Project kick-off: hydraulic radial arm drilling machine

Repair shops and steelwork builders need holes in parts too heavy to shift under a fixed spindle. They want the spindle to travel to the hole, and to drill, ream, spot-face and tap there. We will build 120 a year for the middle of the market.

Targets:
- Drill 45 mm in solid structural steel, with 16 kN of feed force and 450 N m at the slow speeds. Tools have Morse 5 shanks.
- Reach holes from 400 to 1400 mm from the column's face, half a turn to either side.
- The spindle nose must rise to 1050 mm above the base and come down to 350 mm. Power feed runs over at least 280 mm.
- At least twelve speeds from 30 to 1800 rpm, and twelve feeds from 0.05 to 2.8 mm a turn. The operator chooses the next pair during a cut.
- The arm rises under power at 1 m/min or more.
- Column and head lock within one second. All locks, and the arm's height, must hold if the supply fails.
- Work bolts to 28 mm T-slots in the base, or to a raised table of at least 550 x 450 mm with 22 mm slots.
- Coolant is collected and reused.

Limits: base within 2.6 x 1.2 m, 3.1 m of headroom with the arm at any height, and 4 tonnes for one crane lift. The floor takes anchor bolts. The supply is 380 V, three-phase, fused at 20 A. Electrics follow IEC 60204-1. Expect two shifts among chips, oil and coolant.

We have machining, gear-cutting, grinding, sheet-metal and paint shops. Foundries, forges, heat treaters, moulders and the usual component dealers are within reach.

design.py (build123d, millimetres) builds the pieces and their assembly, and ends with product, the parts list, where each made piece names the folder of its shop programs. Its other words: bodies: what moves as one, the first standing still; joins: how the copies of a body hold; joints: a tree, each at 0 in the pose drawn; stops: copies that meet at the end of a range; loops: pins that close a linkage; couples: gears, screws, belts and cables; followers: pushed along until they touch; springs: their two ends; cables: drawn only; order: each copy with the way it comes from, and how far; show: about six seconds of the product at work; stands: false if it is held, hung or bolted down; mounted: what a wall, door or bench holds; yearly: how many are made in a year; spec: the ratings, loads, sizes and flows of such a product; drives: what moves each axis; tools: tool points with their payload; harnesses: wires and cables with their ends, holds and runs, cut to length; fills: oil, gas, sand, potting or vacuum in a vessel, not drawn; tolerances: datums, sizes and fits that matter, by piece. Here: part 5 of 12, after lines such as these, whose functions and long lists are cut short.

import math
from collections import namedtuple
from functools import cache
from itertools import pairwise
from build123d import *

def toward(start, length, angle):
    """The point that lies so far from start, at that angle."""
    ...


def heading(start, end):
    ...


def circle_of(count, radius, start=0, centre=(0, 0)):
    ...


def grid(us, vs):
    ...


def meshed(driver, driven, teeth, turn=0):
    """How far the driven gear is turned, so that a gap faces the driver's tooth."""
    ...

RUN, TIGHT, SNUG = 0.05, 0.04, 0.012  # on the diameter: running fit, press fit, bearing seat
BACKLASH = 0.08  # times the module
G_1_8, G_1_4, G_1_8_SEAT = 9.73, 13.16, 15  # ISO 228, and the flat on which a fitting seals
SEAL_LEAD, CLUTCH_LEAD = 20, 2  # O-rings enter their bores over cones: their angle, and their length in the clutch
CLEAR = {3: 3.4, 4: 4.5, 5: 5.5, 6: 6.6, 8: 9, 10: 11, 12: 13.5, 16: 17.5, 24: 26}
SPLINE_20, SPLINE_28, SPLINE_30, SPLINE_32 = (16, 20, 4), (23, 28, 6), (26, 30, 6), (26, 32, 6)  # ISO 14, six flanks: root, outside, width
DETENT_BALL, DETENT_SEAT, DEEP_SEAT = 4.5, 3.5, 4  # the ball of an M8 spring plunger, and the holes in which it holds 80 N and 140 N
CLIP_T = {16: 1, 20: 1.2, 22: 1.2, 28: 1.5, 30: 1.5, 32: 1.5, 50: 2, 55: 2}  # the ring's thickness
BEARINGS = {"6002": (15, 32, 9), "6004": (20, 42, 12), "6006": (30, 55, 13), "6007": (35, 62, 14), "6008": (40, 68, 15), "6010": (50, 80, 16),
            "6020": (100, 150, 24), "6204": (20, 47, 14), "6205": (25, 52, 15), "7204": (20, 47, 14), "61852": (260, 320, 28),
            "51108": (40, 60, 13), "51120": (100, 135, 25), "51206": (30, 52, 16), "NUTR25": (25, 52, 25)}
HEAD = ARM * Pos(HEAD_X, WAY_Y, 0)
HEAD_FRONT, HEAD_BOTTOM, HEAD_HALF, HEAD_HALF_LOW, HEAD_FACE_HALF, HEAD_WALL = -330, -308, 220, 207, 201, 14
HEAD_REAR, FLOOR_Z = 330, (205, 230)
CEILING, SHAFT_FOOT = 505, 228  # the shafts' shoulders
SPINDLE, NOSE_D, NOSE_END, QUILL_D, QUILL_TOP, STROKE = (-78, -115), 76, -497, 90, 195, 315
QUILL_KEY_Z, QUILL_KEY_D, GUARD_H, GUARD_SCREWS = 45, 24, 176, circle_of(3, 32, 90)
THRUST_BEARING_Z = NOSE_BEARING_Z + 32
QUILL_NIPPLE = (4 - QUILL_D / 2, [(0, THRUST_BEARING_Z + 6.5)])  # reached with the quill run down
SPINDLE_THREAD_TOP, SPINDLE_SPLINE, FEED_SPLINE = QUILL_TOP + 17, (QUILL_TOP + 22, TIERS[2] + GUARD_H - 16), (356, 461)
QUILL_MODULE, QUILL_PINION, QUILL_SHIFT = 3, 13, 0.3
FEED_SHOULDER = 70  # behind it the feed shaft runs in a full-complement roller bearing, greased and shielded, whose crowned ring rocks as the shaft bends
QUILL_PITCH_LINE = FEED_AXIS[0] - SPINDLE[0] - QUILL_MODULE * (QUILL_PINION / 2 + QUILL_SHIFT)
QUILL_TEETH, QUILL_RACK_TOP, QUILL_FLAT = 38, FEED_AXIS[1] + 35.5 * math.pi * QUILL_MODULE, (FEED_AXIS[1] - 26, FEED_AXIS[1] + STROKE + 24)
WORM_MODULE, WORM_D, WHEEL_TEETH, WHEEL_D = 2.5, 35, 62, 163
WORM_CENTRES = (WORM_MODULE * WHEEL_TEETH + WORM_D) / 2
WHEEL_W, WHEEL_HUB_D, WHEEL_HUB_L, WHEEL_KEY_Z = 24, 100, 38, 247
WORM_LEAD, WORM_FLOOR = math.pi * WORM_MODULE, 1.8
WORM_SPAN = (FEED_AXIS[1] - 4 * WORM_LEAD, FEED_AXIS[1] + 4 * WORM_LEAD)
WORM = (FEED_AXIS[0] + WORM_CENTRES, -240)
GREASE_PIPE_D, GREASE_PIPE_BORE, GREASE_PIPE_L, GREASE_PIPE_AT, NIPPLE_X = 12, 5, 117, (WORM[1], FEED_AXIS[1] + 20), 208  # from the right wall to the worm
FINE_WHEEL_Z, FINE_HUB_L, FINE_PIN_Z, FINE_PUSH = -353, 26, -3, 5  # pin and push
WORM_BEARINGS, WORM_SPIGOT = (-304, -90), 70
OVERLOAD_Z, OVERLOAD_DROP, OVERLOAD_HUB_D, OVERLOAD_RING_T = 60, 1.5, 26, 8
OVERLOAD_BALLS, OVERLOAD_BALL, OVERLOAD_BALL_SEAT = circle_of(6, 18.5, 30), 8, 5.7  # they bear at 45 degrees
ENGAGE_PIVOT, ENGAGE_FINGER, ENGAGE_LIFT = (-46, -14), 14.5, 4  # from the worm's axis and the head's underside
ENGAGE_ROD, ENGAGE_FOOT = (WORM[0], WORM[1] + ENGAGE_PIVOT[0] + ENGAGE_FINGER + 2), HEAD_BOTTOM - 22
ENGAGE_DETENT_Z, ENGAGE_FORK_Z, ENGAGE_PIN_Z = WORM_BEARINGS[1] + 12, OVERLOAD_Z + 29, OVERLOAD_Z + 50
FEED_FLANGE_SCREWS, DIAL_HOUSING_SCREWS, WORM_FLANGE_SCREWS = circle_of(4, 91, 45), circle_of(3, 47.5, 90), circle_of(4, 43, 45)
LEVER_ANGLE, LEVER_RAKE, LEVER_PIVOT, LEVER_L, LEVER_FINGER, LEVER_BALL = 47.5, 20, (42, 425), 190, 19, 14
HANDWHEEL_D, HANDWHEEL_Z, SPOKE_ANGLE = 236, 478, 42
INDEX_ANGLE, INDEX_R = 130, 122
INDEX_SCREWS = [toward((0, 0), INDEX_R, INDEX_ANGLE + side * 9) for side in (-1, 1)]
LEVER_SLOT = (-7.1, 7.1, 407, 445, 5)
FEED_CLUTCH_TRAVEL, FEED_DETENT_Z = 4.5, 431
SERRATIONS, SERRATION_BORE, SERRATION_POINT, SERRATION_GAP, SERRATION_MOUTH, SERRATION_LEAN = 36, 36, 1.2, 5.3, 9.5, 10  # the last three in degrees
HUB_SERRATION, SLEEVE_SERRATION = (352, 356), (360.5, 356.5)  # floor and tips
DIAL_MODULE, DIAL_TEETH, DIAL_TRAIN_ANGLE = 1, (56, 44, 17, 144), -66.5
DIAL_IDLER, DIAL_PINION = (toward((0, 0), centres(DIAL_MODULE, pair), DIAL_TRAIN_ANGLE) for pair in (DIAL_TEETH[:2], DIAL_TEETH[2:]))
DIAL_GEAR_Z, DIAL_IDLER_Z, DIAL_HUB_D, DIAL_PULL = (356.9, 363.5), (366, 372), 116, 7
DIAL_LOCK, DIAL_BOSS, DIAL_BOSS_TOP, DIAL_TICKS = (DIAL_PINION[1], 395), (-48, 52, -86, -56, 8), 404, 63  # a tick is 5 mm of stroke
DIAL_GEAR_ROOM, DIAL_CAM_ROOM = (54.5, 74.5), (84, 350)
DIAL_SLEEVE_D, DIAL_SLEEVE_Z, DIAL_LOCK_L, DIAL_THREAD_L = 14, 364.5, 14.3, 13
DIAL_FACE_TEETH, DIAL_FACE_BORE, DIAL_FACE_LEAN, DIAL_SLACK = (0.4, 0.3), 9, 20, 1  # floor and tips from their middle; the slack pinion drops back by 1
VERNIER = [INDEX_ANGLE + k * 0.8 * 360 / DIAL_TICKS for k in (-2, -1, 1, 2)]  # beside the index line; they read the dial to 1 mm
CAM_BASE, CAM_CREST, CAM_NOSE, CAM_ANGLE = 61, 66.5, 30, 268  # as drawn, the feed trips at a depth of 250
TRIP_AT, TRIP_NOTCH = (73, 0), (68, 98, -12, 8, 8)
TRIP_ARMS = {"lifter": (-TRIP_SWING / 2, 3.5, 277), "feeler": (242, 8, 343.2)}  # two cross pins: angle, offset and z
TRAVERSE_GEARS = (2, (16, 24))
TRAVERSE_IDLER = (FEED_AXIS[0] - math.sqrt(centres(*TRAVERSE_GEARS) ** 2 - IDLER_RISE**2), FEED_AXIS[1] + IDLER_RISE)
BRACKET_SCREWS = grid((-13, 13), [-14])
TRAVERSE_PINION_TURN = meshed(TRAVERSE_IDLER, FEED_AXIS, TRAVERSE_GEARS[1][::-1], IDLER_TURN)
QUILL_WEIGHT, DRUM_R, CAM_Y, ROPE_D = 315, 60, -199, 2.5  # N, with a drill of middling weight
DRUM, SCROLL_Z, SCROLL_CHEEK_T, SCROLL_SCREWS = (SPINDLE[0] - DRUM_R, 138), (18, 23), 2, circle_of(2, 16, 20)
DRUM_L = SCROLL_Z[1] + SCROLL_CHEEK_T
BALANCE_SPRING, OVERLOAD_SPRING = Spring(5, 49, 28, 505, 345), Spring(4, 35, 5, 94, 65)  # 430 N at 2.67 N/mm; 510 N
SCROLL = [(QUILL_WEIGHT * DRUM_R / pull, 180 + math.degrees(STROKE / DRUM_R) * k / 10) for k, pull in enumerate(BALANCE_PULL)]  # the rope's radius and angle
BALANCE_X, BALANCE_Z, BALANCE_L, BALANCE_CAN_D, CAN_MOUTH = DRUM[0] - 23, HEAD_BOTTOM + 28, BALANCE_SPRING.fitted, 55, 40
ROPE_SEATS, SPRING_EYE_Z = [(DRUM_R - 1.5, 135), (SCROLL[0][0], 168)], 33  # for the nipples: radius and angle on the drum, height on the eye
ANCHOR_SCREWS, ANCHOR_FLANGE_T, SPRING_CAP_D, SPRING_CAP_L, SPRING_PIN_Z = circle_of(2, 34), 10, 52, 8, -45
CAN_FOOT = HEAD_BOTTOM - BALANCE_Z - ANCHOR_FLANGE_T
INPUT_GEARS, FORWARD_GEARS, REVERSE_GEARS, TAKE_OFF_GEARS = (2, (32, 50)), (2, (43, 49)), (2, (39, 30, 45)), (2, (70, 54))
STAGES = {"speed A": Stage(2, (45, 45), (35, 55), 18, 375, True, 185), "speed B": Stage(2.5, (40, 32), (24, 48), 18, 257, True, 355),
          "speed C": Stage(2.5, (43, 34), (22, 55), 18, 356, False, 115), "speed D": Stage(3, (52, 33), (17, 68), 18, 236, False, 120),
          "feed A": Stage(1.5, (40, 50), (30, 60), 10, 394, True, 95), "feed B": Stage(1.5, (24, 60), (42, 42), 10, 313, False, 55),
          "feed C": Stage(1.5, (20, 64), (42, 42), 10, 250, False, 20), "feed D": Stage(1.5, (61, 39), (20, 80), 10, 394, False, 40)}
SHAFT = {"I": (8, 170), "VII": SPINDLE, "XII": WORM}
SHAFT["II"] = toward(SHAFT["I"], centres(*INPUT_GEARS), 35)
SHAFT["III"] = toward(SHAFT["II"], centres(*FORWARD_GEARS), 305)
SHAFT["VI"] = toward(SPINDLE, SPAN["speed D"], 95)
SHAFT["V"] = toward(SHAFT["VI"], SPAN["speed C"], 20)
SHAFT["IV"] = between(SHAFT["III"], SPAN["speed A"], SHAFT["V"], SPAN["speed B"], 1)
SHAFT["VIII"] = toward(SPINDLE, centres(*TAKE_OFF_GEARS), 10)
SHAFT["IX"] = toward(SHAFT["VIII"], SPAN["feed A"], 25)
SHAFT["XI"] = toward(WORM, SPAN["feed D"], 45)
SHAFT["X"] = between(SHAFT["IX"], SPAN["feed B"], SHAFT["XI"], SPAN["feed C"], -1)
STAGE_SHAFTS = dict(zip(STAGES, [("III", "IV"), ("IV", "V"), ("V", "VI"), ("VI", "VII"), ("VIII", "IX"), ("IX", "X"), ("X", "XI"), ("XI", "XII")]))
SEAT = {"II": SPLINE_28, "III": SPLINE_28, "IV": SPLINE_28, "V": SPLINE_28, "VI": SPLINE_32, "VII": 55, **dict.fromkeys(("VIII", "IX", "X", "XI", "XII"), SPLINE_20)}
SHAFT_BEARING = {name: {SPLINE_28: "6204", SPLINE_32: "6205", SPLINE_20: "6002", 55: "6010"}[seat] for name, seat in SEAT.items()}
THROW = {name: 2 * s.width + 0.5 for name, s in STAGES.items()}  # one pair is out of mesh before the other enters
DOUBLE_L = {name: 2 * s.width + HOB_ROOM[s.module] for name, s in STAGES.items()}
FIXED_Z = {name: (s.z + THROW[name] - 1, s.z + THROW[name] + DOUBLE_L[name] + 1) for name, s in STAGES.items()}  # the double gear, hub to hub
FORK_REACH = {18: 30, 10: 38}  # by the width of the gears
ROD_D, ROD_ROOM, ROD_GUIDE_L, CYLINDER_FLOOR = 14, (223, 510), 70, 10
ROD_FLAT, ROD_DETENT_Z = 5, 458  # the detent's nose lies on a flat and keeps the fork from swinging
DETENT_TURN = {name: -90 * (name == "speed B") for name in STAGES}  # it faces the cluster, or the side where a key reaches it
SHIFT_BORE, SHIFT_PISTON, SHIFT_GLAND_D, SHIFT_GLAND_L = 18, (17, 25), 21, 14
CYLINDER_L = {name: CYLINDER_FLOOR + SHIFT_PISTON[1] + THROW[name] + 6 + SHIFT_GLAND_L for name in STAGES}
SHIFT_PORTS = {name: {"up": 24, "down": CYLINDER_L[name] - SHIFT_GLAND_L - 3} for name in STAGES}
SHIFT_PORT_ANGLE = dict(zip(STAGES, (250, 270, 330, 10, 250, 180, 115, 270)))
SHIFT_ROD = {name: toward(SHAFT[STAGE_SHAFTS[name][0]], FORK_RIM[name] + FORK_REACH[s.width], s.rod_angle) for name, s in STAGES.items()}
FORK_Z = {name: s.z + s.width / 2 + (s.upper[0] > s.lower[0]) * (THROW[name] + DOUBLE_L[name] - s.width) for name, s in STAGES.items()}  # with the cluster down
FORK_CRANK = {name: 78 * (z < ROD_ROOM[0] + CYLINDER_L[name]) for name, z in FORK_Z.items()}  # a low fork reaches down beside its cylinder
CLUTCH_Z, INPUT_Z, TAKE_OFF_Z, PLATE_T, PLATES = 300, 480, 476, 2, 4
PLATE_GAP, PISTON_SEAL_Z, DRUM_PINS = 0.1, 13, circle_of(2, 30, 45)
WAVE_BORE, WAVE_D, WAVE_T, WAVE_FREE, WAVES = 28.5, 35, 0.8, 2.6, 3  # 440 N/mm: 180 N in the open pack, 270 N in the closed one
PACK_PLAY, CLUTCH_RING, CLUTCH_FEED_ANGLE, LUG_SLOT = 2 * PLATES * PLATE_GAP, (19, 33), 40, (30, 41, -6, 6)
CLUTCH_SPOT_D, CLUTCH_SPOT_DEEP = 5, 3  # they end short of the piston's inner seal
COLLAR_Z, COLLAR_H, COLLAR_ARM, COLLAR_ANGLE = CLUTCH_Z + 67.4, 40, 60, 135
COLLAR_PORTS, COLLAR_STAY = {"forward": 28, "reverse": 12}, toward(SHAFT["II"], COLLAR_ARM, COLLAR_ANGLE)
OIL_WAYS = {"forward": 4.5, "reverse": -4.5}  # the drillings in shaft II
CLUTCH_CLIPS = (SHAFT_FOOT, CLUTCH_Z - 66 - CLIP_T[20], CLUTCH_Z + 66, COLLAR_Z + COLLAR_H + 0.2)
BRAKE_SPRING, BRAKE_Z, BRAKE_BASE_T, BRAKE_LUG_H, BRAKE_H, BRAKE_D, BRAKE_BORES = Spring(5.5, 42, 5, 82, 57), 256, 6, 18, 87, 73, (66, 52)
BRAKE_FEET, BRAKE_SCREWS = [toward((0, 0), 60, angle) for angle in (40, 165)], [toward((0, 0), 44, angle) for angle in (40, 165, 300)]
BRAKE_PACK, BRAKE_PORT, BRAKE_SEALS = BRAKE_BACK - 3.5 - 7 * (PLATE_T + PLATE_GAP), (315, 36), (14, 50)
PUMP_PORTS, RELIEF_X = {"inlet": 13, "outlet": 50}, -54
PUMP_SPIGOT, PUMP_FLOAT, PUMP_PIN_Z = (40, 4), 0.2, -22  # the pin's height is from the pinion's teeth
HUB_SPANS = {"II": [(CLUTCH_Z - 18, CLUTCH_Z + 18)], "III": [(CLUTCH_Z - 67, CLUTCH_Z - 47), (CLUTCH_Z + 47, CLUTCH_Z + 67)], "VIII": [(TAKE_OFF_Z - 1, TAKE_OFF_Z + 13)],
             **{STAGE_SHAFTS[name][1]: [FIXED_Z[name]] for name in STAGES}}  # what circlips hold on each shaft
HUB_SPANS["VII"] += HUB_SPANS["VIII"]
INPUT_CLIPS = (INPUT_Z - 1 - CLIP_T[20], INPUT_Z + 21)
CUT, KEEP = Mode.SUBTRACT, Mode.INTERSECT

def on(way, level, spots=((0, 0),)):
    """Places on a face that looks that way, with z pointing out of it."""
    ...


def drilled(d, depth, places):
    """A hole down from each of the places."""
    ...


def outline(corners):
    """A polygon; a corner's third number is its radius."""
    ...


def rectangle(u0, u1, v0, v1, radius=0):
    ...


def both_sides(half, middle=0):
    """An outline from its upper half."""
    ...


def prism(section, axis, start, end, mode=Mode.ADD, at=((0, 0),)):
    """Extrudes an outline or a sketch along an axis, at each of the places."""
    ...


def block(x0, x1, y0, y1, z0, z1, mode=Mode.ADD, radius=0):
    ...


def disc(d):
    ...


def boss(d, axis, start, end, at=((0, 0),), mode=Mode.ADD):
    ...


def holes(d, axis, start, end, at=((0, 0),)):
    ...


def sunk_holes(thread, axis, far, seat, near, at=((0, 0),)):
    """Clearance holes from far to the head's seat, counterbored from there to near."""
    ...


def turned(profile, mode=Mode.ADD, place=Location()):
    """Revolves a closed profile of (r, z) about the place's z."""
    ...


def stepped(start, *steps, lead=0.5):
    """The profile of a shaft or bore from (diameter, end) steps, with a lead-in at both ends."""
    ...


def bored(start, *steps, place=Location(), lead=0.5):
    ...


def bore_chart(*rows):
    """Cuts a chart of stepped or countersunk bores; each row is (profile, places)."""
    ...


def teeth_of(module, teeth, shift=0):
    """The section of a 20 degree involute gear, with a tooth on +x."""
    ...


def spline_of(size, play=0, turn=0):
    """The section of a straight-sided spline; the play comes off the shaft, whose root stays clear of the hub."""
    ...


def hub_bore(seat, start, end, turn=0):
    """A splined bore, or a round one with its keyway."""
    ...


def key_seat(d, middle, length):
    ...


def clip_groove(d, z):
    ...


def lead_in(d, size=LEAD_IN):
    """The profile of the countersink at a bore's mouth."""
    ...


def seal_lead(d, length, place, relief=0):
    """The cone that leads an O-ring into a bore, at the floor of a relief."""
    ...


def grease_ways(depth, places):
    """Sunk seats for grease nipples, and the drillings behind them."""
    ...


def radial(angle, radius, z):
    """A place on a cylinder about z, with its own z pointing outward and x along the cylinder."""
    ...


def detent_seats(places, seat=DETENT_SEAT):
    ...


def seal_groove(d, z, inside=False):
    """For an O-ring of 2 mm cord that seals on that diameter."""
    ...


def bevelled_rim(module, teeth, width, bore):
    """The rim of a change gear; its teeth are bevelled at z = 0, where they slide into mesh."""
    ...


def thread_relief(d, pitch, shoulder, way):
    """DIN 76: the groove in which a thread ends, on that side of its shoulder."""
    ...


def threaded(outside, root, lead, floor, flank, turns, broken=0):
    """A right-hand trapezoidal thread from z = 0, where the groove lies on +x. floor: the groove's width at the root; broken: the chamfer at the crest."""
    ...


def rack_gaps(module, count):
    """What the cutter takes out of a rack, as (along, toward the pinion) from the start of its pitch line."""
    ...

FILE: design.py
def make_quill():
    with BuildPart() as quill:
        turned(stepped(HEAD_BOTTOM, (QUILL_D - RUN, QUILL_TOP), lead=1))
        # The radial bearings stand 1 clear of their shoulder, so the thrust bearing alone takes the feed.
        bored(HEAD_BOTTOM, (68 - SNUG, THRUST_BEARING_Z - 1), (62, THRUST_BEARING_Z + 2), (60, THRUST_BEARING_Z + 13), (43, QUILL_TOP - 16), (54, QUILL_TOP - 14), (62 - SNUG, QUILL_TOP))
        grease_ways(14, on("-Y", *QUILL_NIPPLE))
        block(QUILL_PITCH_LINE + QUILL_MODULE, QUILL_D, -40, 40, *QUILL_FLAT, CUT)
        prism(Rot(0, 0, -90) * rack_gaps(QUILL_MODULE, QUILL_TEETH), "Y", -40, 40, CUT, [(QUILL_PITCH_LINE, QUILL_RACK_TOP)])
        holes(20, "Y", -QUILL_D / 2, 0, [(0, QUILL_KEY_Z)])
        holes(QUILL_KEY_D + 1, "Y", -QUILL_D / 2, -43, [(0, QUILL_KEY_Z)])
    return quill.part


def make_quill_key():  # keeps the quill from turning, ends its stroke against the full feed and takes the balance rope
    with BuildPart() as key:
        turned(stepped(22, (20, 43), (QUILL_KEY_D - RUN, 58), (14, 69), (9, 75), (14, 82)))
        thread_relief(20, 1.5, 43, -1)
        block(-8, 8, -1, 1, 79, 82, CUT)
    return key.part


def make_balance_drum():  # the quill's rope lies in the groove, the spring's on the scroll
    cheek, scroll = 2 * DRUM_R + 5, [toward((0, 0), radius - ROPE_D / 2, angle) for radius, angle in SCROLL]
    with BuildPart() as drum:
        turned(stepped(0, (cheek, 4), (2 * DRUM_R - ROPE_D, 14), (cheek, SCROLL_Z[0])))
        with BuildSketch(Plane.XY.offset(SCROLL_Z[0])):
            with BuildLine():
                for k in range(0, len(scroll) - 1, 2):
                    ThreePointArc(*scroll[k : k + 3])
                Line(scroll[-1], (scroll[0][0] + 4, 5))
                TangentArc(scroll[0], (scroll[0][0] + 4, 5), tangent=(0, 1))
            make_face()
        extrude(amount=SCROLL_Z[1] - SCROLL_Z[0])
        holes(16, "Z", 0, SCROLL_Z[1])
        holes(5, "Z", 0, SCROLL_Z[0], [toward((0, 0), *seat) for seat in ROPE_SEATS])
        holes(4, "Z", SCROLL_Z[1] - 12, SCROLL_Z[1], SCROLL_SCREWS)
    return drum.part


def make_scroll_cheek():  # keeps the rope on the scroll and holds its nipple's other end
    with BuildPart() as cheek:
        boss(102, "Z", 0, SCROLL_CHEEK_T)
        holes(16.5, "Z", 0, SCROLL_CHEEK_T)
        holes(5, "Z", 0, SCROLL_CHEEK_T, [toward((0, 0), *ROPE_SEATS[1])])
        holes(CLEAR[4], "Z", 0, SCROLL_CHEEK_T, SCROLL_SCREWS)
    return cheek.part


@cache
def make_stud(d, collar, length):
    """An M12 stud for an idler or a drum, with a collar and a circlip groove."""
    with BuildPart() as stud:
        turned(stepped(-16, (12, 0), (round(d) + 6, collar), (d, collar + length + 4)))
        thread_relief(12, 1.75, 0, -1)
        clip_groove(round(d), collar + length)
        block(-12, 12, -1, 1, collar + length + 2, collar + length + 4, CUT)
    return stud.part


def make_spring_anchor():
    """A can under whose roof the balance spring is seated."""
    under, thread_top = CAN_FOOT + ANCHOR_FLANGE_T, CAN_FOOT + SPRING_CAP_L
    with BuildPart() as can:
        turned(stepped(CAN_FOOT, (80, under), (BALANCE_CAN_D, BALANCE_L + 5)))
        prism(rectangle(-45, 45, -27.8, 27.8), "Z", CAN_FOOT, BALANCE_L + 5, KEEP)
        bored(CAN_FOOT, (SPRING_CAP_D, thread_top), (SPRING_CAP_D + 0.3, thread_top + 2), (BALANCE_SPRING.outer + 1, BALANCE_L), (CAN_MOUTH, BALANCE_L + 5), lead=0)
        holes(CLEAR[6], "Z", CAN_FOOT, under, ANCHOR_SCREWS)
    return can.part


def make_spring_cap():
    """M52x1, screwed in on the bench with a pin spanner."""
    with BuildPart() as cap:
        turned(stepped(-4, (BALANCE_CAN_D, 0), (SPRING_CAP_D, SPRING_CAP_L)))
        thread_relief(SPRING_CAP_D, 1, 0, 1)
        holes(26, "Z", -4, SPRING_CAP_L)
        holes(4, "Z", -4, SPRING_CAP_L, circle_of(2, 19))
    return cap.part


def make_spring_eye():
    """The rope draws it up. A screwdriver holds it while the nut on its M10 tail is turned."""
    with BuildPart() as rod:
        turned(stepped(SPRING_PIN_Z - 8, (10, SPRING_EYE_Z - 8), (14, SPRING_EYE_Z + 8)))
        thread_relief(10, 1.5, SPRING_EYE_Z - 8, -1)
        block(-6, 6, -1, 1, SPRING_PIN_Z - 8, SPRING_PIN_Z - 6, CUT)
        holes(6 - SNUG, "Y", -5, 5, [(0, SPRING_PIN_Z)])
        holes(5, "Y", -7, 7, [(0, SPRING_EYE_Z)])  # for the rope's nipple
        holes(3.5, "Z", SPRING_EYE_Z, SPRING_EYE_Z + 8)
    return rod.part


def make_spring_seat():  # it slides in the can and squeezes the balance spring
    with BuildPart() as seat:
        turned(stepped(-6, (BALANCE_SPRING.outer + 0.8, 0), (BALANCE_SPRING.outer - 2 * BALANCE_SPRING.wire - 1, 8)))
        bored(-6, (10.2, 0), (20, 8), lead=0)
    return seat.part


# ================================================================ feed works; z points at the operator
def make_feed_shaft():
    with BuildPart() as shaft:
        turned(stepped(40, (25 + SNUG, FEED_SHOULDER), (31, 88), (33, 222), (30 - RUN, FEED_SPLINE[0] - 12), (25.5, FEED_SPLINE[1]), (24, HANDWHEEL_Z - 0.1)))
        thread_relief(24, 1.5, FEED_SPLINE[1], 1)
        prism(teeth_of(QUILL_MODULE, QUILL_PINION, QUILL_SHIFT), "Z", 88, 142)
        prism(spline_of(SPLINE_30, RUN, LEVER_ANGLE), "Z", *FEED_SPLINE)
        clip_groove(30, 446 - CLIP_T[30])
        bored(40, (16, HANDWHEEL_Z - 0.1))
    return shaft.part


def dog_gap(turn):
    return [toward((0, 0), r, turn + a) for r, a in ((10, -17), (40, -17), (40, 17), (10, 17))]


def dogs(z0, z1, turn):
    """Cuts the six gaps of a face clutch."""
    for k in range(6):
        prism(dog_gap(turn + 60 * k), "Z", z0, z1, CUT)


def face_gaps(levels, inner, outer, turn):
    """Cuts teeth in the end of a ring; each level is a height, and the gap's angle there."""
    sections = [Wire.make_polygon([(*toward((0, 0), r, side * gap / 2), z) for r, side in ((inner, -1), (outer, -1), (outer, 1), (inner, 1))]) for z, gap in levels]
    add([Rot(0, 0, turn + 360 * k / SERRATIONS) * Solid.make_loft(sections, ruled=True) for k in range(SERRATIONS)], mode=CUT)


def gap_spread(lean, bore, outside):
    """Degrees by which a gap widens in a millimetre of its height."""
    return math.degrees(8 * math.tan(math.radians(lean)) / (bore + outside))


def serrate(floor, tips, turn):
    """Cuts the feed clutch's teeth."""
    half, spread = abs(tips - floor) / 2, gap_spread(SERRATION_LEAN, SERRATION_BORE, 50)
    shoulder = tips - math.copysign(SERRATION_POINT, tips - floor)
    holes(SERRATION_BORE, "Z", floor, tips)
    face_gaps([(floor, SERRATION_GAP - half * spread), (shoulder, SERRATION_GAP + (half - SERRATION_POINT) * spread), (tips, SERRATION_MOUTH)], 17, 26, turn)


def dial_face_teeth(way, turn):
    """The ring of teeth by which the dial's sleeve drives its pinion."""
    heights, spread = (-DIAL_FACE_TEETH[0], DIAL_FACE_TEETH[1]), gap_spread(DIAL_FACE_LEAN, DIAL_FACE_BORE, DIAL_SLEEVE_D)
    levels = [(DIAL_SLEEVE_Z + way * height, 180 / SERRATIONS + height * spread) for height in heights]
    turned(rectangle(DIAL_FACE_BORE / 2, DIAL_SLEEVE_D / 2, levels[0][0], levels[1][0]))
    face_gaps(levels, DIAL_FACE_BORE / 2 - 0.2, DIAL_SLEEVE_D / 2 + 0.2, turn)


def make_wheel_hub():
    with BuildPart() as hub:
        turned(stepped(222.2, (50 + TIGHT, WHEEL_HUB_L - WHEEL_W / 2 - WORM[1]), (58, 270), (50 + SNUG, 356)))
        bored(222.2, (30, 356))
        key_seat(50, WHEEL_KEY_Z, 36)
        clip_groove(50, 336)
        serrate(*HUB_SERRATION, LEVER_ANGLE + 180 / SERRATIONS)
    return hub.part

def wheel_flank(offset, depth, side):
    """A point that the worm's hob generates, so far off the wheel's middle plane; depth: from the worm's axis toward the wheel."""
    pitch, slope, radius = WORM_MODULE * WHEEL_TEETH / 2, math.tan(math.radians(20)), math.hypot(depth, offset)
    height = side * (WORM_LEAD / 4 + BACKLASH * WORM_MODULE / 2 - slope * (radius - WORM_D / 2)) - WORM_MODULE / 2 * math.atan2(offset, depth)
    rise = WORM_MODULE / 2 * offset / radius**2 - side * slope * depth / radius
    contact = (WORM_CENTRES - depth, (WORM_D / 2 - depth) / rise)
    return (*toward((0, 0), math.hypot(*contact), heading((0, 0), contact) - math.degrees((contact[1] - height) / pitch)), offset)


def wheel_gap_section(offset):
    root = math.sqrt((WORM_D / 2 + 1.25 * WORM_MODULE) ** 2 - offset**2)
    mouth = WORM_CENTRES - WHEEL_D / 2
    low, high = ([wheel_flank(offset, depth, side) for depth in (root, (root + mouth) / 2, mouth)] for side in (-1, 1))
    return Face(Wire([Edge.make_three_point_arc(*low), Edge.make_line(low[-1], high[-1]), Edge.make_three_point_arc(*high[::-1]), Edge.make_line(high[0], low[0])]))


def worm_wheel_blank():
    with BuildPart() as blank:
        turned(stepped(-WHEEL_W / 2, (WHEEL_D, WHEEL_W / 2), (WHEEL_HUB_D, WHEEL_HUB_L - WHEEL_W / 2), lead=0))
        Torus(WORM_CENTRES, WORM_D / 2 - WORM_MODULE, mode=CUT)
        hub_bore(50, -WHEEL_W / 2, WHEEL_HUB_L - WHEEL_W / 2)
    return blank.part


def make_worm_wheel():
    """Throated, so that its teeth wrap the worm and touch it along lines: 310 MPa at 18 kN of feed."""
    with BuildPart() as gap:
        loft([wheel_gap_section(k * (WHEEL_W / 2 + 0.5) / 3) for k in range(-3, 4)])
    with BuildPart() as wheel:
        add(worm_wheel_blank())
        with PolarLocations(0, WHEEL_TEETH, 180 / WHEEL_TEETH):
            add(gap.part, mode=CUT)
    return wheel.part


def make_grease_pipe():  # z = 0 is its nipple's seat
    with BuildPart() as pipe:
        turned(rectangle(GREASE_PIPE_BORE / 2, GREASE_PIPE_D / 2, -GREASE_PIPE_L, 0))
        holes(6, "Z", -10, 0)
    return pipe.part


def make_feed_flange():
    with BuildPart() as flange:
        turned(stepped(268, (104, 314), (164 - RUN, 330), (200, 340), (110 - RUN, 357)))
        bored(268, (80 - SNUG, 286), (72, 320), (80 - SNUG, 357))
        sunk_holes(6, "Z", 330, 333.5, 340, FEED_FLANGE_SCREWS)
        holes(5, "Z", 341, 357, DIAL_HOUSING_SCREWS)
        holes(12, "Z", 314, 340, [TRIP_AT])
    return flange.part


def trip_cam():
    nose = toward((0, 0), CAM_CREST - CAM_NOSE, CAM_ANGLE)
    flank = math.degrees(math.acos((CAM_BASE - CAM_NOSE) / (CAM_CREST - CAM_NOSE)))
    feet, tips = ([toward(centre, radius, CAM_ANGLE + side * flank) for side in (-1, 1)] for centre, radius in (((0, 0), CAM_BASE), (nose, CAM_NOSE)))
    with BuildSketch() as cam:
        with BuildLine():
            ThreePointArc(feet[0], toward((0, 0), -CAM_BASE, CAM_ANGLE), feet[1])
            ThreePointArc(tips[0], toward((0, 0), CAM_CREST, CAM_ANGLE), tips[1])
            for foot, tip in zip(feet, tips):
                Line(foot, tip)
        make_face()
    return cam.sketch


def make_depth_dial():
    face, hub = DIAL_GEAR_Z[0], (DIAL_HUB_D + 2 * TIGHT) / 2
    with BuildPart() as dial:
        turned([(55.05, 340.1), (108, 340.1), (108, 354), (105, face), (hub, face), (hub, DIAL_GEAR_Z[1] - 0.5), (hub - 0.5, DIAL_GEAR_Z[1]), (55.05, DIAL_GEAR_Z[1])])
        prism(disc(2 * DIAL_CAM_ROOM[0]) - trip_cam(), "Z", 340, DIAL_CAM_ROOM[1], CUT)
        with BuildSketch(Plane.XY.offset(face - 0.4)):
            with PolarLocations(102, DIAL_TICKS):
                SlotCenterToCenter(8, 1)
        extrude(amount=1, mode=CUT)
    return dial.part


def make_dial_gear():
    with BuildPart() as gear:
        prism(teeth_of(DIAL_MODULE, DIAL_TEETH[3]), "Z", *DIAL_GEAR_Z)
        holes(DIAL_HUB_D, "Z", *DIAL_GEAR_Z)
    return gear.part


def make_dial_pinion():  # its stem ends in M8
    with BuildPart() as pinion:
        prism(teeth_of(DIAL_MODULE, DIAL_TEETH[2]), "Z", DIAL_GEAR_Z[0] + DIAL_SLACK, DIAL_SLEEVE_Z - DIAL_FACE_TEETH[0])
        dial_face_teeth(1, 0)
        turned(stepped(DIAL_SLEEVE_Z - 1, (8, DIAL_BOSS_TOP + 10)))
    return pinion.part


def make_dial_sleeve():
    """The lock screw's tip runs free in one of its two grooves, and so keeps it in mesh or out."""
    with BuildPart() as sleeve:
        prism(teeth_of(DIAL_MODULE, DIAL_TEETH[2]), "Z", DIAL_SLEEVE_Z + DIAL_FACE_TEETH[0], DIAL_IDLER_Z[1])
        dial_face_teeth(-1, 180 / SERRATIONS)
        turned(stepped(DIAL_IDLER_Z[1] - 1, (DIAL_SLEEVE_D - RUN, DIAL_BOSS_TOP + RUN)))
        for z in (DIAL_LOCK[1], DIAL_LOCK[1] - DIAL_PULL):
            turned(rectangle(5.5, DIAL_SLEEVE_D, z - 2.1, z + 2.1), CUT)
        holes(8 + RUN, "Z", DIAL_SLEEVE_Z, DIAL_BOSS_TOP + RUN)
    return sleeve.part


def make_dial_idler_pin():
    with BuildPart() as pin:
        turned(stepped(DIAL_IDLER_Z[0] - 3, (8, DIAL_IDLER_Z[0] - 0.1), (6 + SNUG, DIAL_IDLER_Z[1] + 12), lead=0.3))
    return pin.part


def trip_arm(name):
    return radial(*TRIP_ARMS[name])


def make_trip_shaft():
    with BuildPart() as shaft:
        turned(stepped(269, (18, 313.9), (12 - RUN, 349.5)))
        for name in TRIP_ARMS:
            bored(-20, (6 - SNUG, 10), place=trip_arm(name), lead=0)
    return shaft.part


def dial_housing_profile():
    return [(30, 357), (95, 357), (93, 384, 5), (80, 386), (77, 400, 5), (30, 400)]


def make_dial_housing():
    with BuildPart() as housing:
        turned(dial_housing_profile())
        prism(rectangle(*DIAL_BOSS), "Z", 357, DIAL_BOSS_TOP)  # it runs down to the parting
        sunk_holes(5, "Z", 357, 394.5, 400, DIAL_HOUSING_SCREWS)
        holes(8, "X", DIAL_PINION[0], 100, [DIAL_LOCK])
        # rooms for the dial's gears
        turned(rectangle(*DIAL_GEAR_ROOM, 357, DIAL_IDLER_Z[0]), CUT)
        bored(357, (48, DIAL_IDLER_Z[1] + 0.1), (6 - SNUG, DIAL_IDLER_Z[1] + 14), place=Pos(*DIAL_IDLER), lead=0)
        bored(357, (20, DIAL_IDLER_Z[1] + DIAL_PULL), (DIAL_SLEEVE_D, DIAL_BOSS_TOP), place=Pos(*DIAL_PINION), lead=0)
    return housing.part


def make_dial_lock_screw():
    """Knurled; it seats on its shoulder."""
    with BuildPart() as screw:
        turned(stepped(-DIAL_LOCK_L, (4, 2 - DIAL_LOCK_L), (8, 0), (14, 14), (20, 24), lead=0.2))
        thread_relief(8, 1.25, 0, -1)
    return screw.part


def make_dial_nut():  # knurled
    with BuildPart() as nut:
        turned(stepped(0, (16, 8), (18, 20)))
        holes(8, "Z", 0, 15)
    return nut.part


def make_dial_index():
    with BuildPart() as index:
        turned(rectangle(INDEX_R - 12, INDEX_R + 12, 0, 10))
        prism([(0, 0), toward((0, 0), 200, INDEX_ANGLE - 15), toward((0, 0), 200, INDEX_ANGLE + 15)], "Z", 0, 10, KEEP)
        prism(Rot(0, 0, INDEX_ANGLE) * outline(rectangle(INDEX_R - 11.5, INDEX_R + 0.5, -0.5, 0.5, 0.49)), "Z", 9.6, 10, CUT)
        for angle in VERNIER:
            prism(Rot(0, 0, angle) * outline(rectangle(INDEX_R - 11.5, INDEX_R - 5.5, -0.5, 0.5, 0.49)), "Z", 9.6, 10, CUT)
        sunk_holes(4, "Z", 0, 4, 10, INDEX_SCREWS)
    return index.part


def make_feed_clutch():
    finger = LEVER_PIVOT[1] - LEVER_FINGER * math.sin(math.radians(LEVER_RAKE))
    with BuildPart() as sleeve:
        turned(stepped(356.5, (50, 390), (56, finger - LEVER_BALL / 2), (34, finger + LEVER_BALL / 2), (56, 446 - CLIP_T[30])))
        prism(teeth_of(DIAL_MODULE, DIAL_TEETH[0]), "Z", DIAL_IDLER_Z[0], DIAL_IDLER_Z[1] + FEED_CLUTCH_TRAVEL)
        detent_seats([radial(-90, 28, FEED_DETENT_Z + travel) for travel in (0, FEED_CLUTCH_TRAVEL)])
        hub_bore(SPLINE_30, 356, 446)
        serrate(*SLEEVE_SERRATION, 0)
    return sleeve.part


def make_lever_hub():
    with BuildPart() as hub:
        turned(stepped(402, (104, 462), lead=2))
        holes(58, "Z", 402, 446)
        hub_bore(SPLINE_30, 446, 462)
        prism(rectangle(*LEVER_SLOT), "X", -52, 52, CUT)
        holes(6 - SNUG, "Y", -52, 52, grid((-LEVER_PIVOT[0], LEVER_PIVOT[0]), [LEVER_PIVOT[1]]))
        holes(8, "Y", -52, 0, [(0, FEED_DETENT_Z)])
    return hub.part


@cache
def make_feed_lever():
    """z = 0 is its pivot; the ball at its inner end shifts the feed clutch."""
    with BuildPart() as lever:
        turned(stepped(-LEVER_FINGER, (9.2, -8), (14, LEVER_L - 15.8), (10, LEVER_L - 2)))
        turned([(0, -11.5), (4.6, -11.5), (7, -8), (0, -8)])
        with Locations((0, 0, -LEVER_FINGER)):
            Sphere(LEVER_BALL / 2 - RUN)
        thread_relief(10, 1.5, LEVER_L - 15.8, 1)
        holes(6.05, "Y", -7, 7)
    return lever.part


def make_handwheel():
    """z = 0 is the back of its hub."""
    with BuildPart() as wheel:
        turned([(0, 0), (22, 0), (22, 18), (60, 22), (62, 58, 4), (55, 64, 3), (0, 65)])
        with Locations((0, 0, 44)):
            Torus(HANDWHEEL_D / 2 - 12, 12)
        for k in range(3):
            prism(Rot(0, 0, 120 * k) * outline(both_sides([(55, 13), (HANDWHEEL_D / 2 - 14, 10)])), "Z", 38, 49)
        holes(16, "Z", 0, 42)
        holes(6, "X", -22, 22, [(0, 9)])
    return wheel.part


def make_traverse_shaft():
    with BuildPart() as shaft:
        turned(stepped(-56, (16 - RUN, HANDWHEEL_Z + 40)))
        holes(5 - SNUG, "Y", -8, 8, [(0, -25)])
        bored(-10, (6 - SNUG, 10), place=Pos(0, 0, HANDWHEEL_Z + 9) * Rot(0, 0, SPOKE_ANGLE) * Rot(0, 90, 0), lead=0)
    return shaft.part


def make_traverse_pinion():
    with BuildPart() as pinion:
        turned(stepped(-46, (26, -0.1)))
        prism(teeth_of(TRAVERSE_GEARS[0], TRAVERSE_GEARS[1][0]), "Z", -57, -43)
        bored(-57, (16, -0.1))
        bored(-14, (5, 14), place=Pos(0, 0, -25) * Rot(0, 0, -TRAVERSE_PINION_TURN) * Rot(90, 0, 0), lead=0)
    return pinion.part


def make_traverse_idler():
    with BuildPart() as idler:
        prism(teeth_of(TRAVERSE_GEARS[0], TRAVERSE_GEARS[1][1]), "Z", 0, 14)
        boss(24, "Z", 14, DRUM_L)
        bored(0, (16, DRUM_L))
    return idler.part


@cache
def make_idler_stud():  # for the traverse idler and the balance drum
    return make_stud(16 - RUN, 3, DRUM_L + 0.2)


def make_idler_bracket():  # screwed on under the head
    with BuildPart() as bracket:
        prism([(-26, HEAD_BOTTOM), (0, HEAD_BOTTOM), (0, TRAVERSE_IDLER[1] + 14), (28, TRAVERSE_IDLER[1] + 14), (28, HEAD_BOTTOM - 14), (-26, HEAD_BOTTOM - 14)], "X", -22, 22)
        holes(12, "Y", 0, 28, [(0, TRAVERSE_IDLER[1])])
        holes(CLEAR[8], "Z", HEAD_BOTTOM - 14, HEAD_BOTTOM, BRACKET_SCREWS)
    return bracket.part


def worm_shaft_blank():
    (lower, upper), top = WORM_BEARINGS, OVERLOAD_Z + 12
    with BuildPart() as shaft:
        turned(stepped(FINE_WHEEL_Z - FINE_HUB_L - 4, (16 - RUN, FINE_WHEEL_Z), (19.5, lower), (20 + SNUG, lower + 14), (26, upper), (20 + SNUG, upper + 14), (17.5, -44), (20, -12), (18, OVERLOAD_Z - 30), (16 - RUN, top + 5)))
        clip_groove(16, top)
        key_seat(16, OVERLOAD_Z - 17, 20)
        clip_groove(16, FINE_WHEEL_Z - FINE_HUB_L - CLIP_T[16])
        holes(4 - SNUG, "X", -8, 8, [(0, FINE_WHEEL_Z + FINE_PIN_Z)])
    return shaft.part


def make_worm_shaft():
    with BuildPart() as shaft:
        add(worm_shaft_blank())
        add(Pos(0, 0, WORM_SPAN[0]) * Rot(0, 0, 180) * threaded(WORM_D + 2 * WORM_MODULE, WORM_D - 2.5 * WORM_MODULE, WORM_LEAD, WORM_FLOOR, 20, 8).mirror(Plane.XZ))
    return shaft.part


def make_worm_flange():
    """z = 0 is the head's underside."""
    with BuildPart() as flange:
        turned(stepped(-44, (52, -27), (106, 0), (WORM_SPIGOT - RUN, 18), lead=1))
        bored(-44, (46, FINE_PUSH - 44), (21, 2), (40, 4), (47 - SNUG, 18))
        sunk_holes(8, "Z", 0, -17, -27, WORM_FLANGE_SCREWS)
        with BuildSketch(Plane.XZ.offset(25)):
            with Locations((0, ENGAGE_PIVOT[1])):
                SlotOverall(16, 10.2, rotation=90)
        extrude(amount=30, mode=CUT)
        holes(4 - SNUG, "X", -56, 56, [ENGAGE_PIVOT])
        holes(8, "Z", ENGAGE_FOOT - HEAD_BOTTOM, 18, [(0, ENGAGE_ROD[1] - WORM[1])])
    return flange.part


def make_fine_wheel():
    """A dished handwheel; z = 0 is the top of its hub."""
    with BuildPart() as wheel:
        turned(stepped(-FINE_HUB_L, (36, 0), lead=2))
        with Locations((0, 0, -38)):
            Torus(52, 8.5)
        for k in range(3):
            extrude((Rot(0, 0, 90 + 120 * k) * (Plane.XZ * outline([(14, -2), (20, -2), (54, -34), (46, -38), (14, -12)]))).faces(), 6, both=True)
        bored(-FINE_HUB_L, (16, FINE_PIN_Z - 3), (24, 0))
        for turn in (0, 60, 120):
            prism(Rot(0, 0, turn) * outline(rectangle(-11.7, 11.7, -2.1, 2.1)), "Z", FINE_PIN_Z - 2 - FINE_PUSH, FINE_PIN_Z, CUT)
    return wheel.part


def make_overload_half(which):
    """Six balls ride out of the upper half's seats at 13.5 N m, which is 18 kN on the quill (16.5 N m if friction rises to 0.15).
    The keyed lower half stays where it is: only the balls and their ring give way. z = 0 is their middle."""
    with BuildPart() as half:
        if which == "upper":
            turned(stepped(2.8, (50, 12), (40, 16)))
            bored(2.8, (16, 12), (24, 16))
            dogs(12, 16, 30)
            holes(OVERLOAD_BALL_SEAT, "Z", 2.8, 6, OVERLOAD_BALLS)
        else:
            turned(stepped(-30, (OVERLOAD_HUB_D - 2 * RUN, -3.5), (50, 2.5)))
            hub_bore(16, -30, 2.5)
            holes(OVERLOAD_BALL + 0.1, "Z", -3.5, 2.5, OVERLOAD_BALLS)
    return half.part


def make_overload_ring():  # the spring presses it under the balls, and it carries no torque
    with BuildPart() as ring:
        turned(stepped(0, (46, OVERLOAD_RING_T)))
        bored(0, (OVERLOAD_HUB_D, OVERLOAD_RING_T))
    return ring.part


# ================================================================ gearbox
def at_shaft(name, z=0, turn=0):
    return HEAD * Pos(*SHAFT[name], z) * Rot(0, 0, turn)


def clip_size(name):
    return SEAT[name] if name == "VII" else SEAT[name][1]


def clip_heights(name):
    return [z for low, high in HUB_SPANS[name] for z in (low - CLIP_T[clip_size(name)], high)]


def spline_span(name):
    return (CLUTCH_Z - 42, CLUTCH_Z + 42) if name == "II" else (SHAFT_FOOT, CEILING)


def make_spline_shaft(name):
    bore, _, width = BEARINGS[SHAFT_BEARING[name]]
    with BuildPart() as shaft:
        if name == "XII":
            turned(stepped(OVERLOAD_Z + 20, (bore - RUN, SHAFT_FOOT - width), (bore + SNUG, CEILING + width)))
            holes(5 - SNUG, "Y", -8, 8, [(0, ENGAGE_PIN_Z)])
        else:
            turned(stepped(SHAFT_FOOT - width, (bore + SNUG, CEILING + width)))
        prism(spline_of(SEAT[name], RUN), "Z", *spline_span(name))
        for z in clip_heights(name):
            clip_groove(SEAT[name][1], z)
        if name == "II":
            key_seat(20, INPUT_Z + 10, 18)
            for z in INPUT_CLIPS + CLUTCH_CLIPS:
                clip_groove(20, z)
            for way, x in OIL_WAYS.items():
                inlet = COLLAR_Z + COLLAR_PORTS[way]
                turned(rectangle(9, 11, inlet - 2, inlet + 2), CUT)
                bored(SHAFT_FOOT - width, (5, SHAFT_FOOT - 3), (4.2, inlet + 3), place=Pos(x, 0), lead=0)
                holes(3, "X", x, 4 * x, grid([0], (CLUTCH_Z, inlet)))
    return shaft.part


def make_spindle_sleeve():
    """Shaft VII: the spindle's tail slides in its spline."""
    with BuildPart() as sleeve:
        turned(stepped(SHAFT_FOOT - 16, (50 + SNUG, SHAFT_FOOT), (55, CEILING), (50 + SNUG, CEILING + 16)))
        holes(36, "Z", 345, CEILING + 16)
        hub_bore(SPLINE_32, SHAFT_FOOT - 16, 345)
        key_seat(55, sum(FIXED_Z["speed D"]) / 2, 50)
        holes(6 - SNUG, "X", 0, 28, [(0, TAKE_OFF_Z + 6)])
        for z in clip_heights("VII"):
            clip_groove(55, z)
    return sleeve.part


def make_take_off_gear():
    with BuildPart() as gear:
        prism(teeth_of(TAKE_OFF_GEARS[0], TAKE_OFF_GEARS[1][0]), "Z", 0, 12)
        boss(70, "Z", -1, 13)
        holes(55, "Z", -1, 13)
        block(0, 31.3, -3, 3, -1, 13, CUT)
    return gear.part


def make_cluster(name):
    s, seat = STAGES[name], SEAT[STAGE_SHAFTS[name][0]]
    length, hub = THROW[name] + DOUBLE_L[name], seat[1] + (9 if s.width > 10 else 6)
    with BuildPart() as cluster:
        boss(hub, "Z", 0, length)
        hub_bore(seat, 0, length)
        lower, upper = (bevelled_rim(s.module, teeth, s.width, hub - 2) for teeth, _ in (s.lower, s.upper))
        add([Pos(0, 0, s.width) * Rot(180, 0, 0) * lower, Pos(0, 0, length - s.width) * upper])
    return cluster.part


def raised(name):
    return THROW[name] * STAGES[name].raised


def fixed_turn(name, which):
    return meshed(*(SHAFT[shaft] for shaft in STAGE_SHAFTS[name]), getattr(STAGES[name], which))


def make_double_gear(name):
    s, seat, length = STAGES[name], SEAT[STAGE_SHAFTS[name][1]], DOUBLE_L[name]
    hub = (seat[1] if isinstance(seat, tuple) else seat + 8) + 12
    with BuildPart() as gear:
        boss(hub, "Z", -1, length + 1)
        hub_bore(seat, -1, length + 1, -fixed_turn(name, "lower"))
        lower, upper = (bevelled_rim(s.module, teeth, s.width, hub - 2) for _, teeth in (s.lower, s.upper))
        add([lower, Pos(0, 0, length) * Rot(0, 0, fixed_turn(name, "upper") - fixed_turn(name, "lower")) * Rot(180, 0, 0) * upper])
    return gear.part


def at_double_gear(name):
    return at_shaft(STAGE_SHAFTS[name][1], FIXED_Z[name][0] + 1, fixed_turn(name, "lower"))


def at_cluster(name):
    return at_shaft(STAGE_SHAFTS[name][0], STAGES[name].z + raised(name))


def at_rod(name, z):
    """On a shift rod, with -x toward its cluster."""
    return HEAD * Pos(*SHIFT_ROD[name], z + raised(name)) * Rot(0, 0, STAGES[name].rod_angle)


@cache
def make_shift_fork(width, crank):
    """It straddles the rim of the cluster's larger gear."""
    corner = min(width / 2, 6)
    half, gap, tip, throat = width / 2 + 5.5, width / 2 + 0.15, -FORK_REACH[width] - 11, corner - FORK_REACH[width]
    back = [(-13, -half), (-13, crank - half, corner), (12, crank - half), (12, crank + half), (throat - 5, crank + half), (throat - 5, half, corner)] if crank else [(12, -half), (12, half)]
    with BuildPart() as fork:
        prism([(tip, -half), *back, (tip, half), (tip, gap), (throat, gap, corner), (throat, -gap, corner), (tip, -gap)], "Y", -11, 11)
        holes(ROD_D, "Z", crank - half - 5, crank + half)
        holes(4, "Y", -11, 11, [(0, crank)])
    return fork.part


def at_cylinder(name, z=0):
    """On a shift cylinder, with its ports toward +x."""
    return HEAD * Pos(*SHIFT_ROD[name], ROD_ROOM[0] - CYLINDER_FLOOR + z) * Rot(0, 0, SHIFT_PORT_ANGLE[name])


def at_guide(name):
    """On a rod guide's closed end, with z down and +x toward the cluster."""
    return HEAD * Pos(*SHIFT_ROD[name], ROD_ROOM[1] + CYLINDER_FLOOR) * Rot(0, 0, STAGES[name].rod_angle + DETENT_TURN[name]) * Rot(0, 180, 0)


@cache
def make_shift_rod(name):
    length, detent = ROD_ROOM[1] - ROD_ROOM[0] - THROW[name], ROD_DETENT_Z - ROD_ROOM[0]
    with BuildPart() as rod:
        turned(stepped(0, (ROD_D, SHIFT_PISTON[0]), (SHIFT_BORE - RUN, SHIFT_PISTON[1]), (ROD_D - 0.03, length)))
        seal_groove(SHIFT_BORE, sum(SHIFT_PISTON) / 2)
        holes(4 - SNUG, "X" if DETENT_TURN[name] else "Y", -7, 7, [(0, FORK_Z[name] + FORK_CRANK[name] - ROD_ROOM[0])])
        block(-ROD_D, -ROD_FLAT, -7, 7, detent - THROW[name] - 6, length, CUT)
        detent_seats([radial(180, ROD_FLAT, detent - lift) for lift in (0, THROW[name])], DEEP_SEAT)
    return rod.part


@cache
def make_shift_cylinder(name):
    length = CYLINDER_L[name]
    with BuildPart() as cylinder:
        turned(stepped(0, (24 + TIGHT, 17.5), (25, length)))
        holes(SHIFT_BORE, "Z", CYLINDER_FLOOR, length)
        holes(SHIFT_GLAND_D, "Z", length - SHIFT_GLAND_L, length)
        seal_lead(SHIFT_BORE, 2, Pos(0, 0, length - SHIFT_GLAND_L), 5.5)  # the upper port opens into the relief
        holes(5, "X", 0, 13, grid([0], SHIFT_PORTS[name].values()))
    return cylinder.part


@cache
def make_shift_gland():
    with BuildPart() as gland:
        turned(stepped(-SHIFT_GLAND_L, (SHIFT_GLAND_D + TIGHT, 0)))
        bored(-SHIFT_GLAND_L, (ROD_D, -SHIFT_GLAND_L / 2 - 1.35), (17.4, 1.35 - SHIFT_GLAND_L / 2), (ROD_D, 0))
    return gland.part


@cache
def make_rod_guide():
    with BuildPart() as guide:
        turned(stepped(0, (24 - RUN, 17), (23.5, ROD_GUIDE_L)))
        holes(5, "Z", 0, CYLINDER_FLOOR)
        holes(ROD_D, "Z", CYLINDER_FLOOR, ROD_GUIDE_L)
        holes(8, "X", 0, 13, [(0, ROD_ROOM[1] + CYLINDER_FLOOR - ROD_DETENT_Z)])
    return guide.part


def make_motor_pinion():
    with BuildPart() as pinion:
        turned(stepped(-30, (46, 40)))
        prism(teeth_of(INPUT_GEARS[0], INPUT_GEARS[1][0]), "Z", 0, 20)
        hub_bore(28, -30, 40)
        bore_chart((lead_in(28), on("-Z", -30)))
        holes(6 - SNUG, "Y", -23, 23, [(0, PUMP_PIN_Z)])
        holes(6, "X", -23, 0, [(0, 31)])
    return pinion.part


def make_oil_pump(part):
    with BuildPart() as pump:
        if part == "case":
            turned(stepped(0, (68, 70), (36, 80), lead=2))
            turned(stepped(-PUMP_SPIGOT[1], (PUMP_SPIGOT[0] - RUN, 1)))
            block(-12, 12, -52, 52, 0, 10, radius=10)
            holes(CLEAR[6], "Z", 0, 10, circle_of(2, 43, 90))
            holes(12 + RUN, "Z", 30, 80)
            holes(30, "Z", 20, 40)
            drilled(G_1_4, 12, [radial(180, 34, z) for z in PUMP_PORTS.values()])
        else:
            turned(stepped(20 + RUN, (30 - RUN, 40 - RUN), (12, 105)))
            holes(4 + PUMP_FLOAT / 2, "X", -6, 6, [(0, 95)])
    return pump.part


def pump_slot():
    pin, half = INPUT_Z + PUMP_PIN_Z, 3 + PUMP_FLOAT / 4
    return [(x, z, *radius) for z, x, *radius in both_sides([(pin - 4, half, 3), (pin + 3, half), (pin + 12, half + 9)])]


def make_pump_shaft():
    pin = INPUT_Z + PUMP_PIN_Z
    with BuildPart() as shaft:
        turned(stepped(FLOOR_Z[1] + 84, (22, pin - 7), (28 - PUMP_FLOAT, pin + 12), lead=1.5))
        holes(12 + PUMP_FLOAT, "Z", FLOOR_Z[1] + 84, FLOOR_Z[1] + 107)
        holes(4 - SNUG, "X", -11, 11, [(0, FLOOR_Z[1] + 95)])
        prism(pump_slot(), "Y", -14, 14, CUT)
    return shaft.part


def clutch_sides(z=0):
    """The forward clutch lies above the clutch body, the reverse one below."""
    return [at_shaft("II", CLUTCH_Z) * Rot(flip, 0, 0) * Pos(0, 0, z) for flip in (0, 180)]


def clutch_pack(z, parted):
    """A place in each pack; in the open one it lies back by so many gaps."""
    return [clutch_sides(z)[0], clutch_sides(z - parted * PLATE_GAP)[1]]

def clutch_plates(first):
    return [clutch_pack(22 + k * PLATE_T, 2 * PLATES - k)[side] for side in (0, 1) for k in range(first, 2 * PLATES, 2)]


def clutch_feeds():
    """The spot faces from which slanted holes lead from the two cylinders to the shaft."""
    return [Rot(0, flip, 0) * Pos(CLUTCH_RING[0], 0, 6) * Rot(0, CLUTCH_FEED_ANGLE, 0) * Pos(0, 0, -CLUTCH_SPOT_DEEP) for flip in (0, 180)]


def make_clutch_body():
    (inner, outer), floor, flare = CLUTCH_RING, 4 - PACK_PLAY, CLUTCH_LEAD * math.tan(math.radians(SEAL_LEAD))
    ring = [(inner - flare, 18), (inner, 18 - CLUTCH_LEAD), (inner, floor), (outer, floor), (outer, 18 - CLUTCH_LEAD), (outer + flare, 18)]
    with BuildPart() as body:
        turned(stepped(-18, (74, 18)))
        for side in (-1, 1):
            turned([(r, side * z) for r, z in ring], CUT)
        hub_bore(SPLINE_28, -18, 18)
        for place in clutch_feeds():
            bored(-8, (3, 0), (CLUTCH_SPOT_D, 7), place=place, lead=0)
    return body.part


@cache
def make_clutch_piston():
    with BuildPart() as piston:
        turned([(22, 4), (33 - RUN / 2, 4), (33 - RUN / 2, 22), (19 + RUN / 2, 22), (19 + RUN / 2, 8), (22, 8)])
        seal_groove(66, PISTON_SEAL_Z)
        seal_groove(38, PISTON_SEAL_Z, inside=True)
    return piston.part


@cache
def make_clutch_plate(kind):
    """Inner plates and the thicker backing plate turn with the shaft, outer plates with the drum."""
    thick = 4 if kind == "backing" else PLATE_T
    with BuildPart() as plate:
        boss(66, "Z", 0, thick)
        if kind == "outer":
            with BuildSketch():
                with PolarLocations(34, 4):
                    Rectangle(8, 11.6)
            extrude(amount=thick)
            holes(36, "Z", 0, thick)
        elif kind == "inner":
            prism(spline_of(SPLINE_28, -0.3), "Z", 0, thick, CUT)
        else:
            hub_bore(SPLINE_28, 0, thick)
            turned(rectangle(13.4, 34, thick - 0.5, thick), CUT)
    return plate.part


def lug_slots(z0, z1):
    for turn in range(0, 360, 90):
        prism(Rot(0, 0, turn) * outline(rectangle(*LUG_SLOT)), "Z", z0, z1, CUT)


@cache
def make_clutch_drum():
    with BuildPart() as drum:
        turned(stepped(21, (78, 47)))
        bored(21, (67, 42), (52, 47), lead=0)
        lug_slots(21, 40)
        holes(4 - SNUG, "Z", 42, 47, DRUM_PINS)
    return drum.part


def make_clutch_gear(teeth):
    with BuildPart() as gear:
        turned(stepped(42, (52 + TIGHT, 47), (68, 48), lead=0))
        prism(teeth_of(FORWARD_GEARS[0], teeth), "Z", 48, 66)
        bored(42, (42 - SNUG, 66))
        holes(4.1, "Z", 47, 54, DRUM_PINS)
    return gear.part


@cache
def make_wave_washer():
    """It parts two inner plates and so pushes the piston home against the 100 N of its seals. Drawn free."""
    def rim(d, lift):
        rise = (WAVE_FREE - WAVE_T) / 2
        return Edge.make_spline([(*toward((0, 0), d / 2, a), lift + rise * math.cos(math.radians(WAVES * a))) for a in range(0, 360, 15)], periodic=True, parameters=list(range(25)))

    rims = [rim(d, side * WAVE_T / 2) for d, side in ((WAVE_BORE, -1), (WAVE_D, -1), (WAVE_D, 1), (WAVE_BORE, 1))]
    with BuildPart() as washer:
        add(Solid(Shell([Face.make_surface_from_curves(a, b) for a, b in pairwise(rims + rims[:1])])))
    return washer.part


def collar_port(way):
    return radial(-90, 20, COLLAR_PORTS[way])


def make_oil_collar():
    """It stands still on shaft II and feeds the two clutches."""
    with BuildPart() as collar:
        prism([(-18, 0), (COLLAR_ARM + 10, 0), (COLLAR_ARM + 10, 10), (18, 10, 9), (18, COLLAR_H), (-18, COLLAR_H)], "Y", -20, 20)
        holes(20 + RUN, "Z", 0, COLLAR_H)
        holes(11, "Z", 0, 10, [(COLLAR_ARM, 0)])
        for way in COLLAR_PORTS:
            bored(-12, (4, -8), (G_1_8, 0), place=collar_port(way), lead=0)
    return collar.part


def make_collar_stay():
    high = COLLAR_Z + 15 - FLOOR_Z[1]
    with BuildPart() as stay:
        turned(stepped(-13, (8, 0), (10, high)))
        thread_relief(8, 1.25, 0, -1)
        block(-6, 6, -1, 1, high - 2, high, CUT)
    return stay.part


def brake_foot_plan():
    with BuildSketch() as foot:
        Circle(BRAKE_D / 2)
        for at in (*BRAKE_FEET, BRAKE_SCREWS[2]):
            SlotCenterPoint((at[0] / 2, at[1] / 2), at, 18)
        fillet([v for v in foot.vertices() if abs(math.hypot(v.X, v.Y) - BRAKE_D / 2) < 0.01 and abs(v.Y) > 0.01], 7)
    return foot.sketch


def brake_foot(z0, z1):
    prism(brake_foot_plan(), "Z", z0, z1)
    holes(CLEAR[8], "Z", z0, z1, BRAKE_FEET)


def make_brake_base():
    with BuildPart() as base:
        brake_foot(0, BRAKE_BASE_T)
        holes(30, "Z", 0, BRAKE_BASE_T)
        holes(6, "Z", 0, BRAKE_BASE_T, BRAKE_SCREWS)
    return base.part


def brake_port():
    return radial(BRAKE_PORT[0], BRAKE_D / 2 - 0.9, BRAKE_PORT[1])
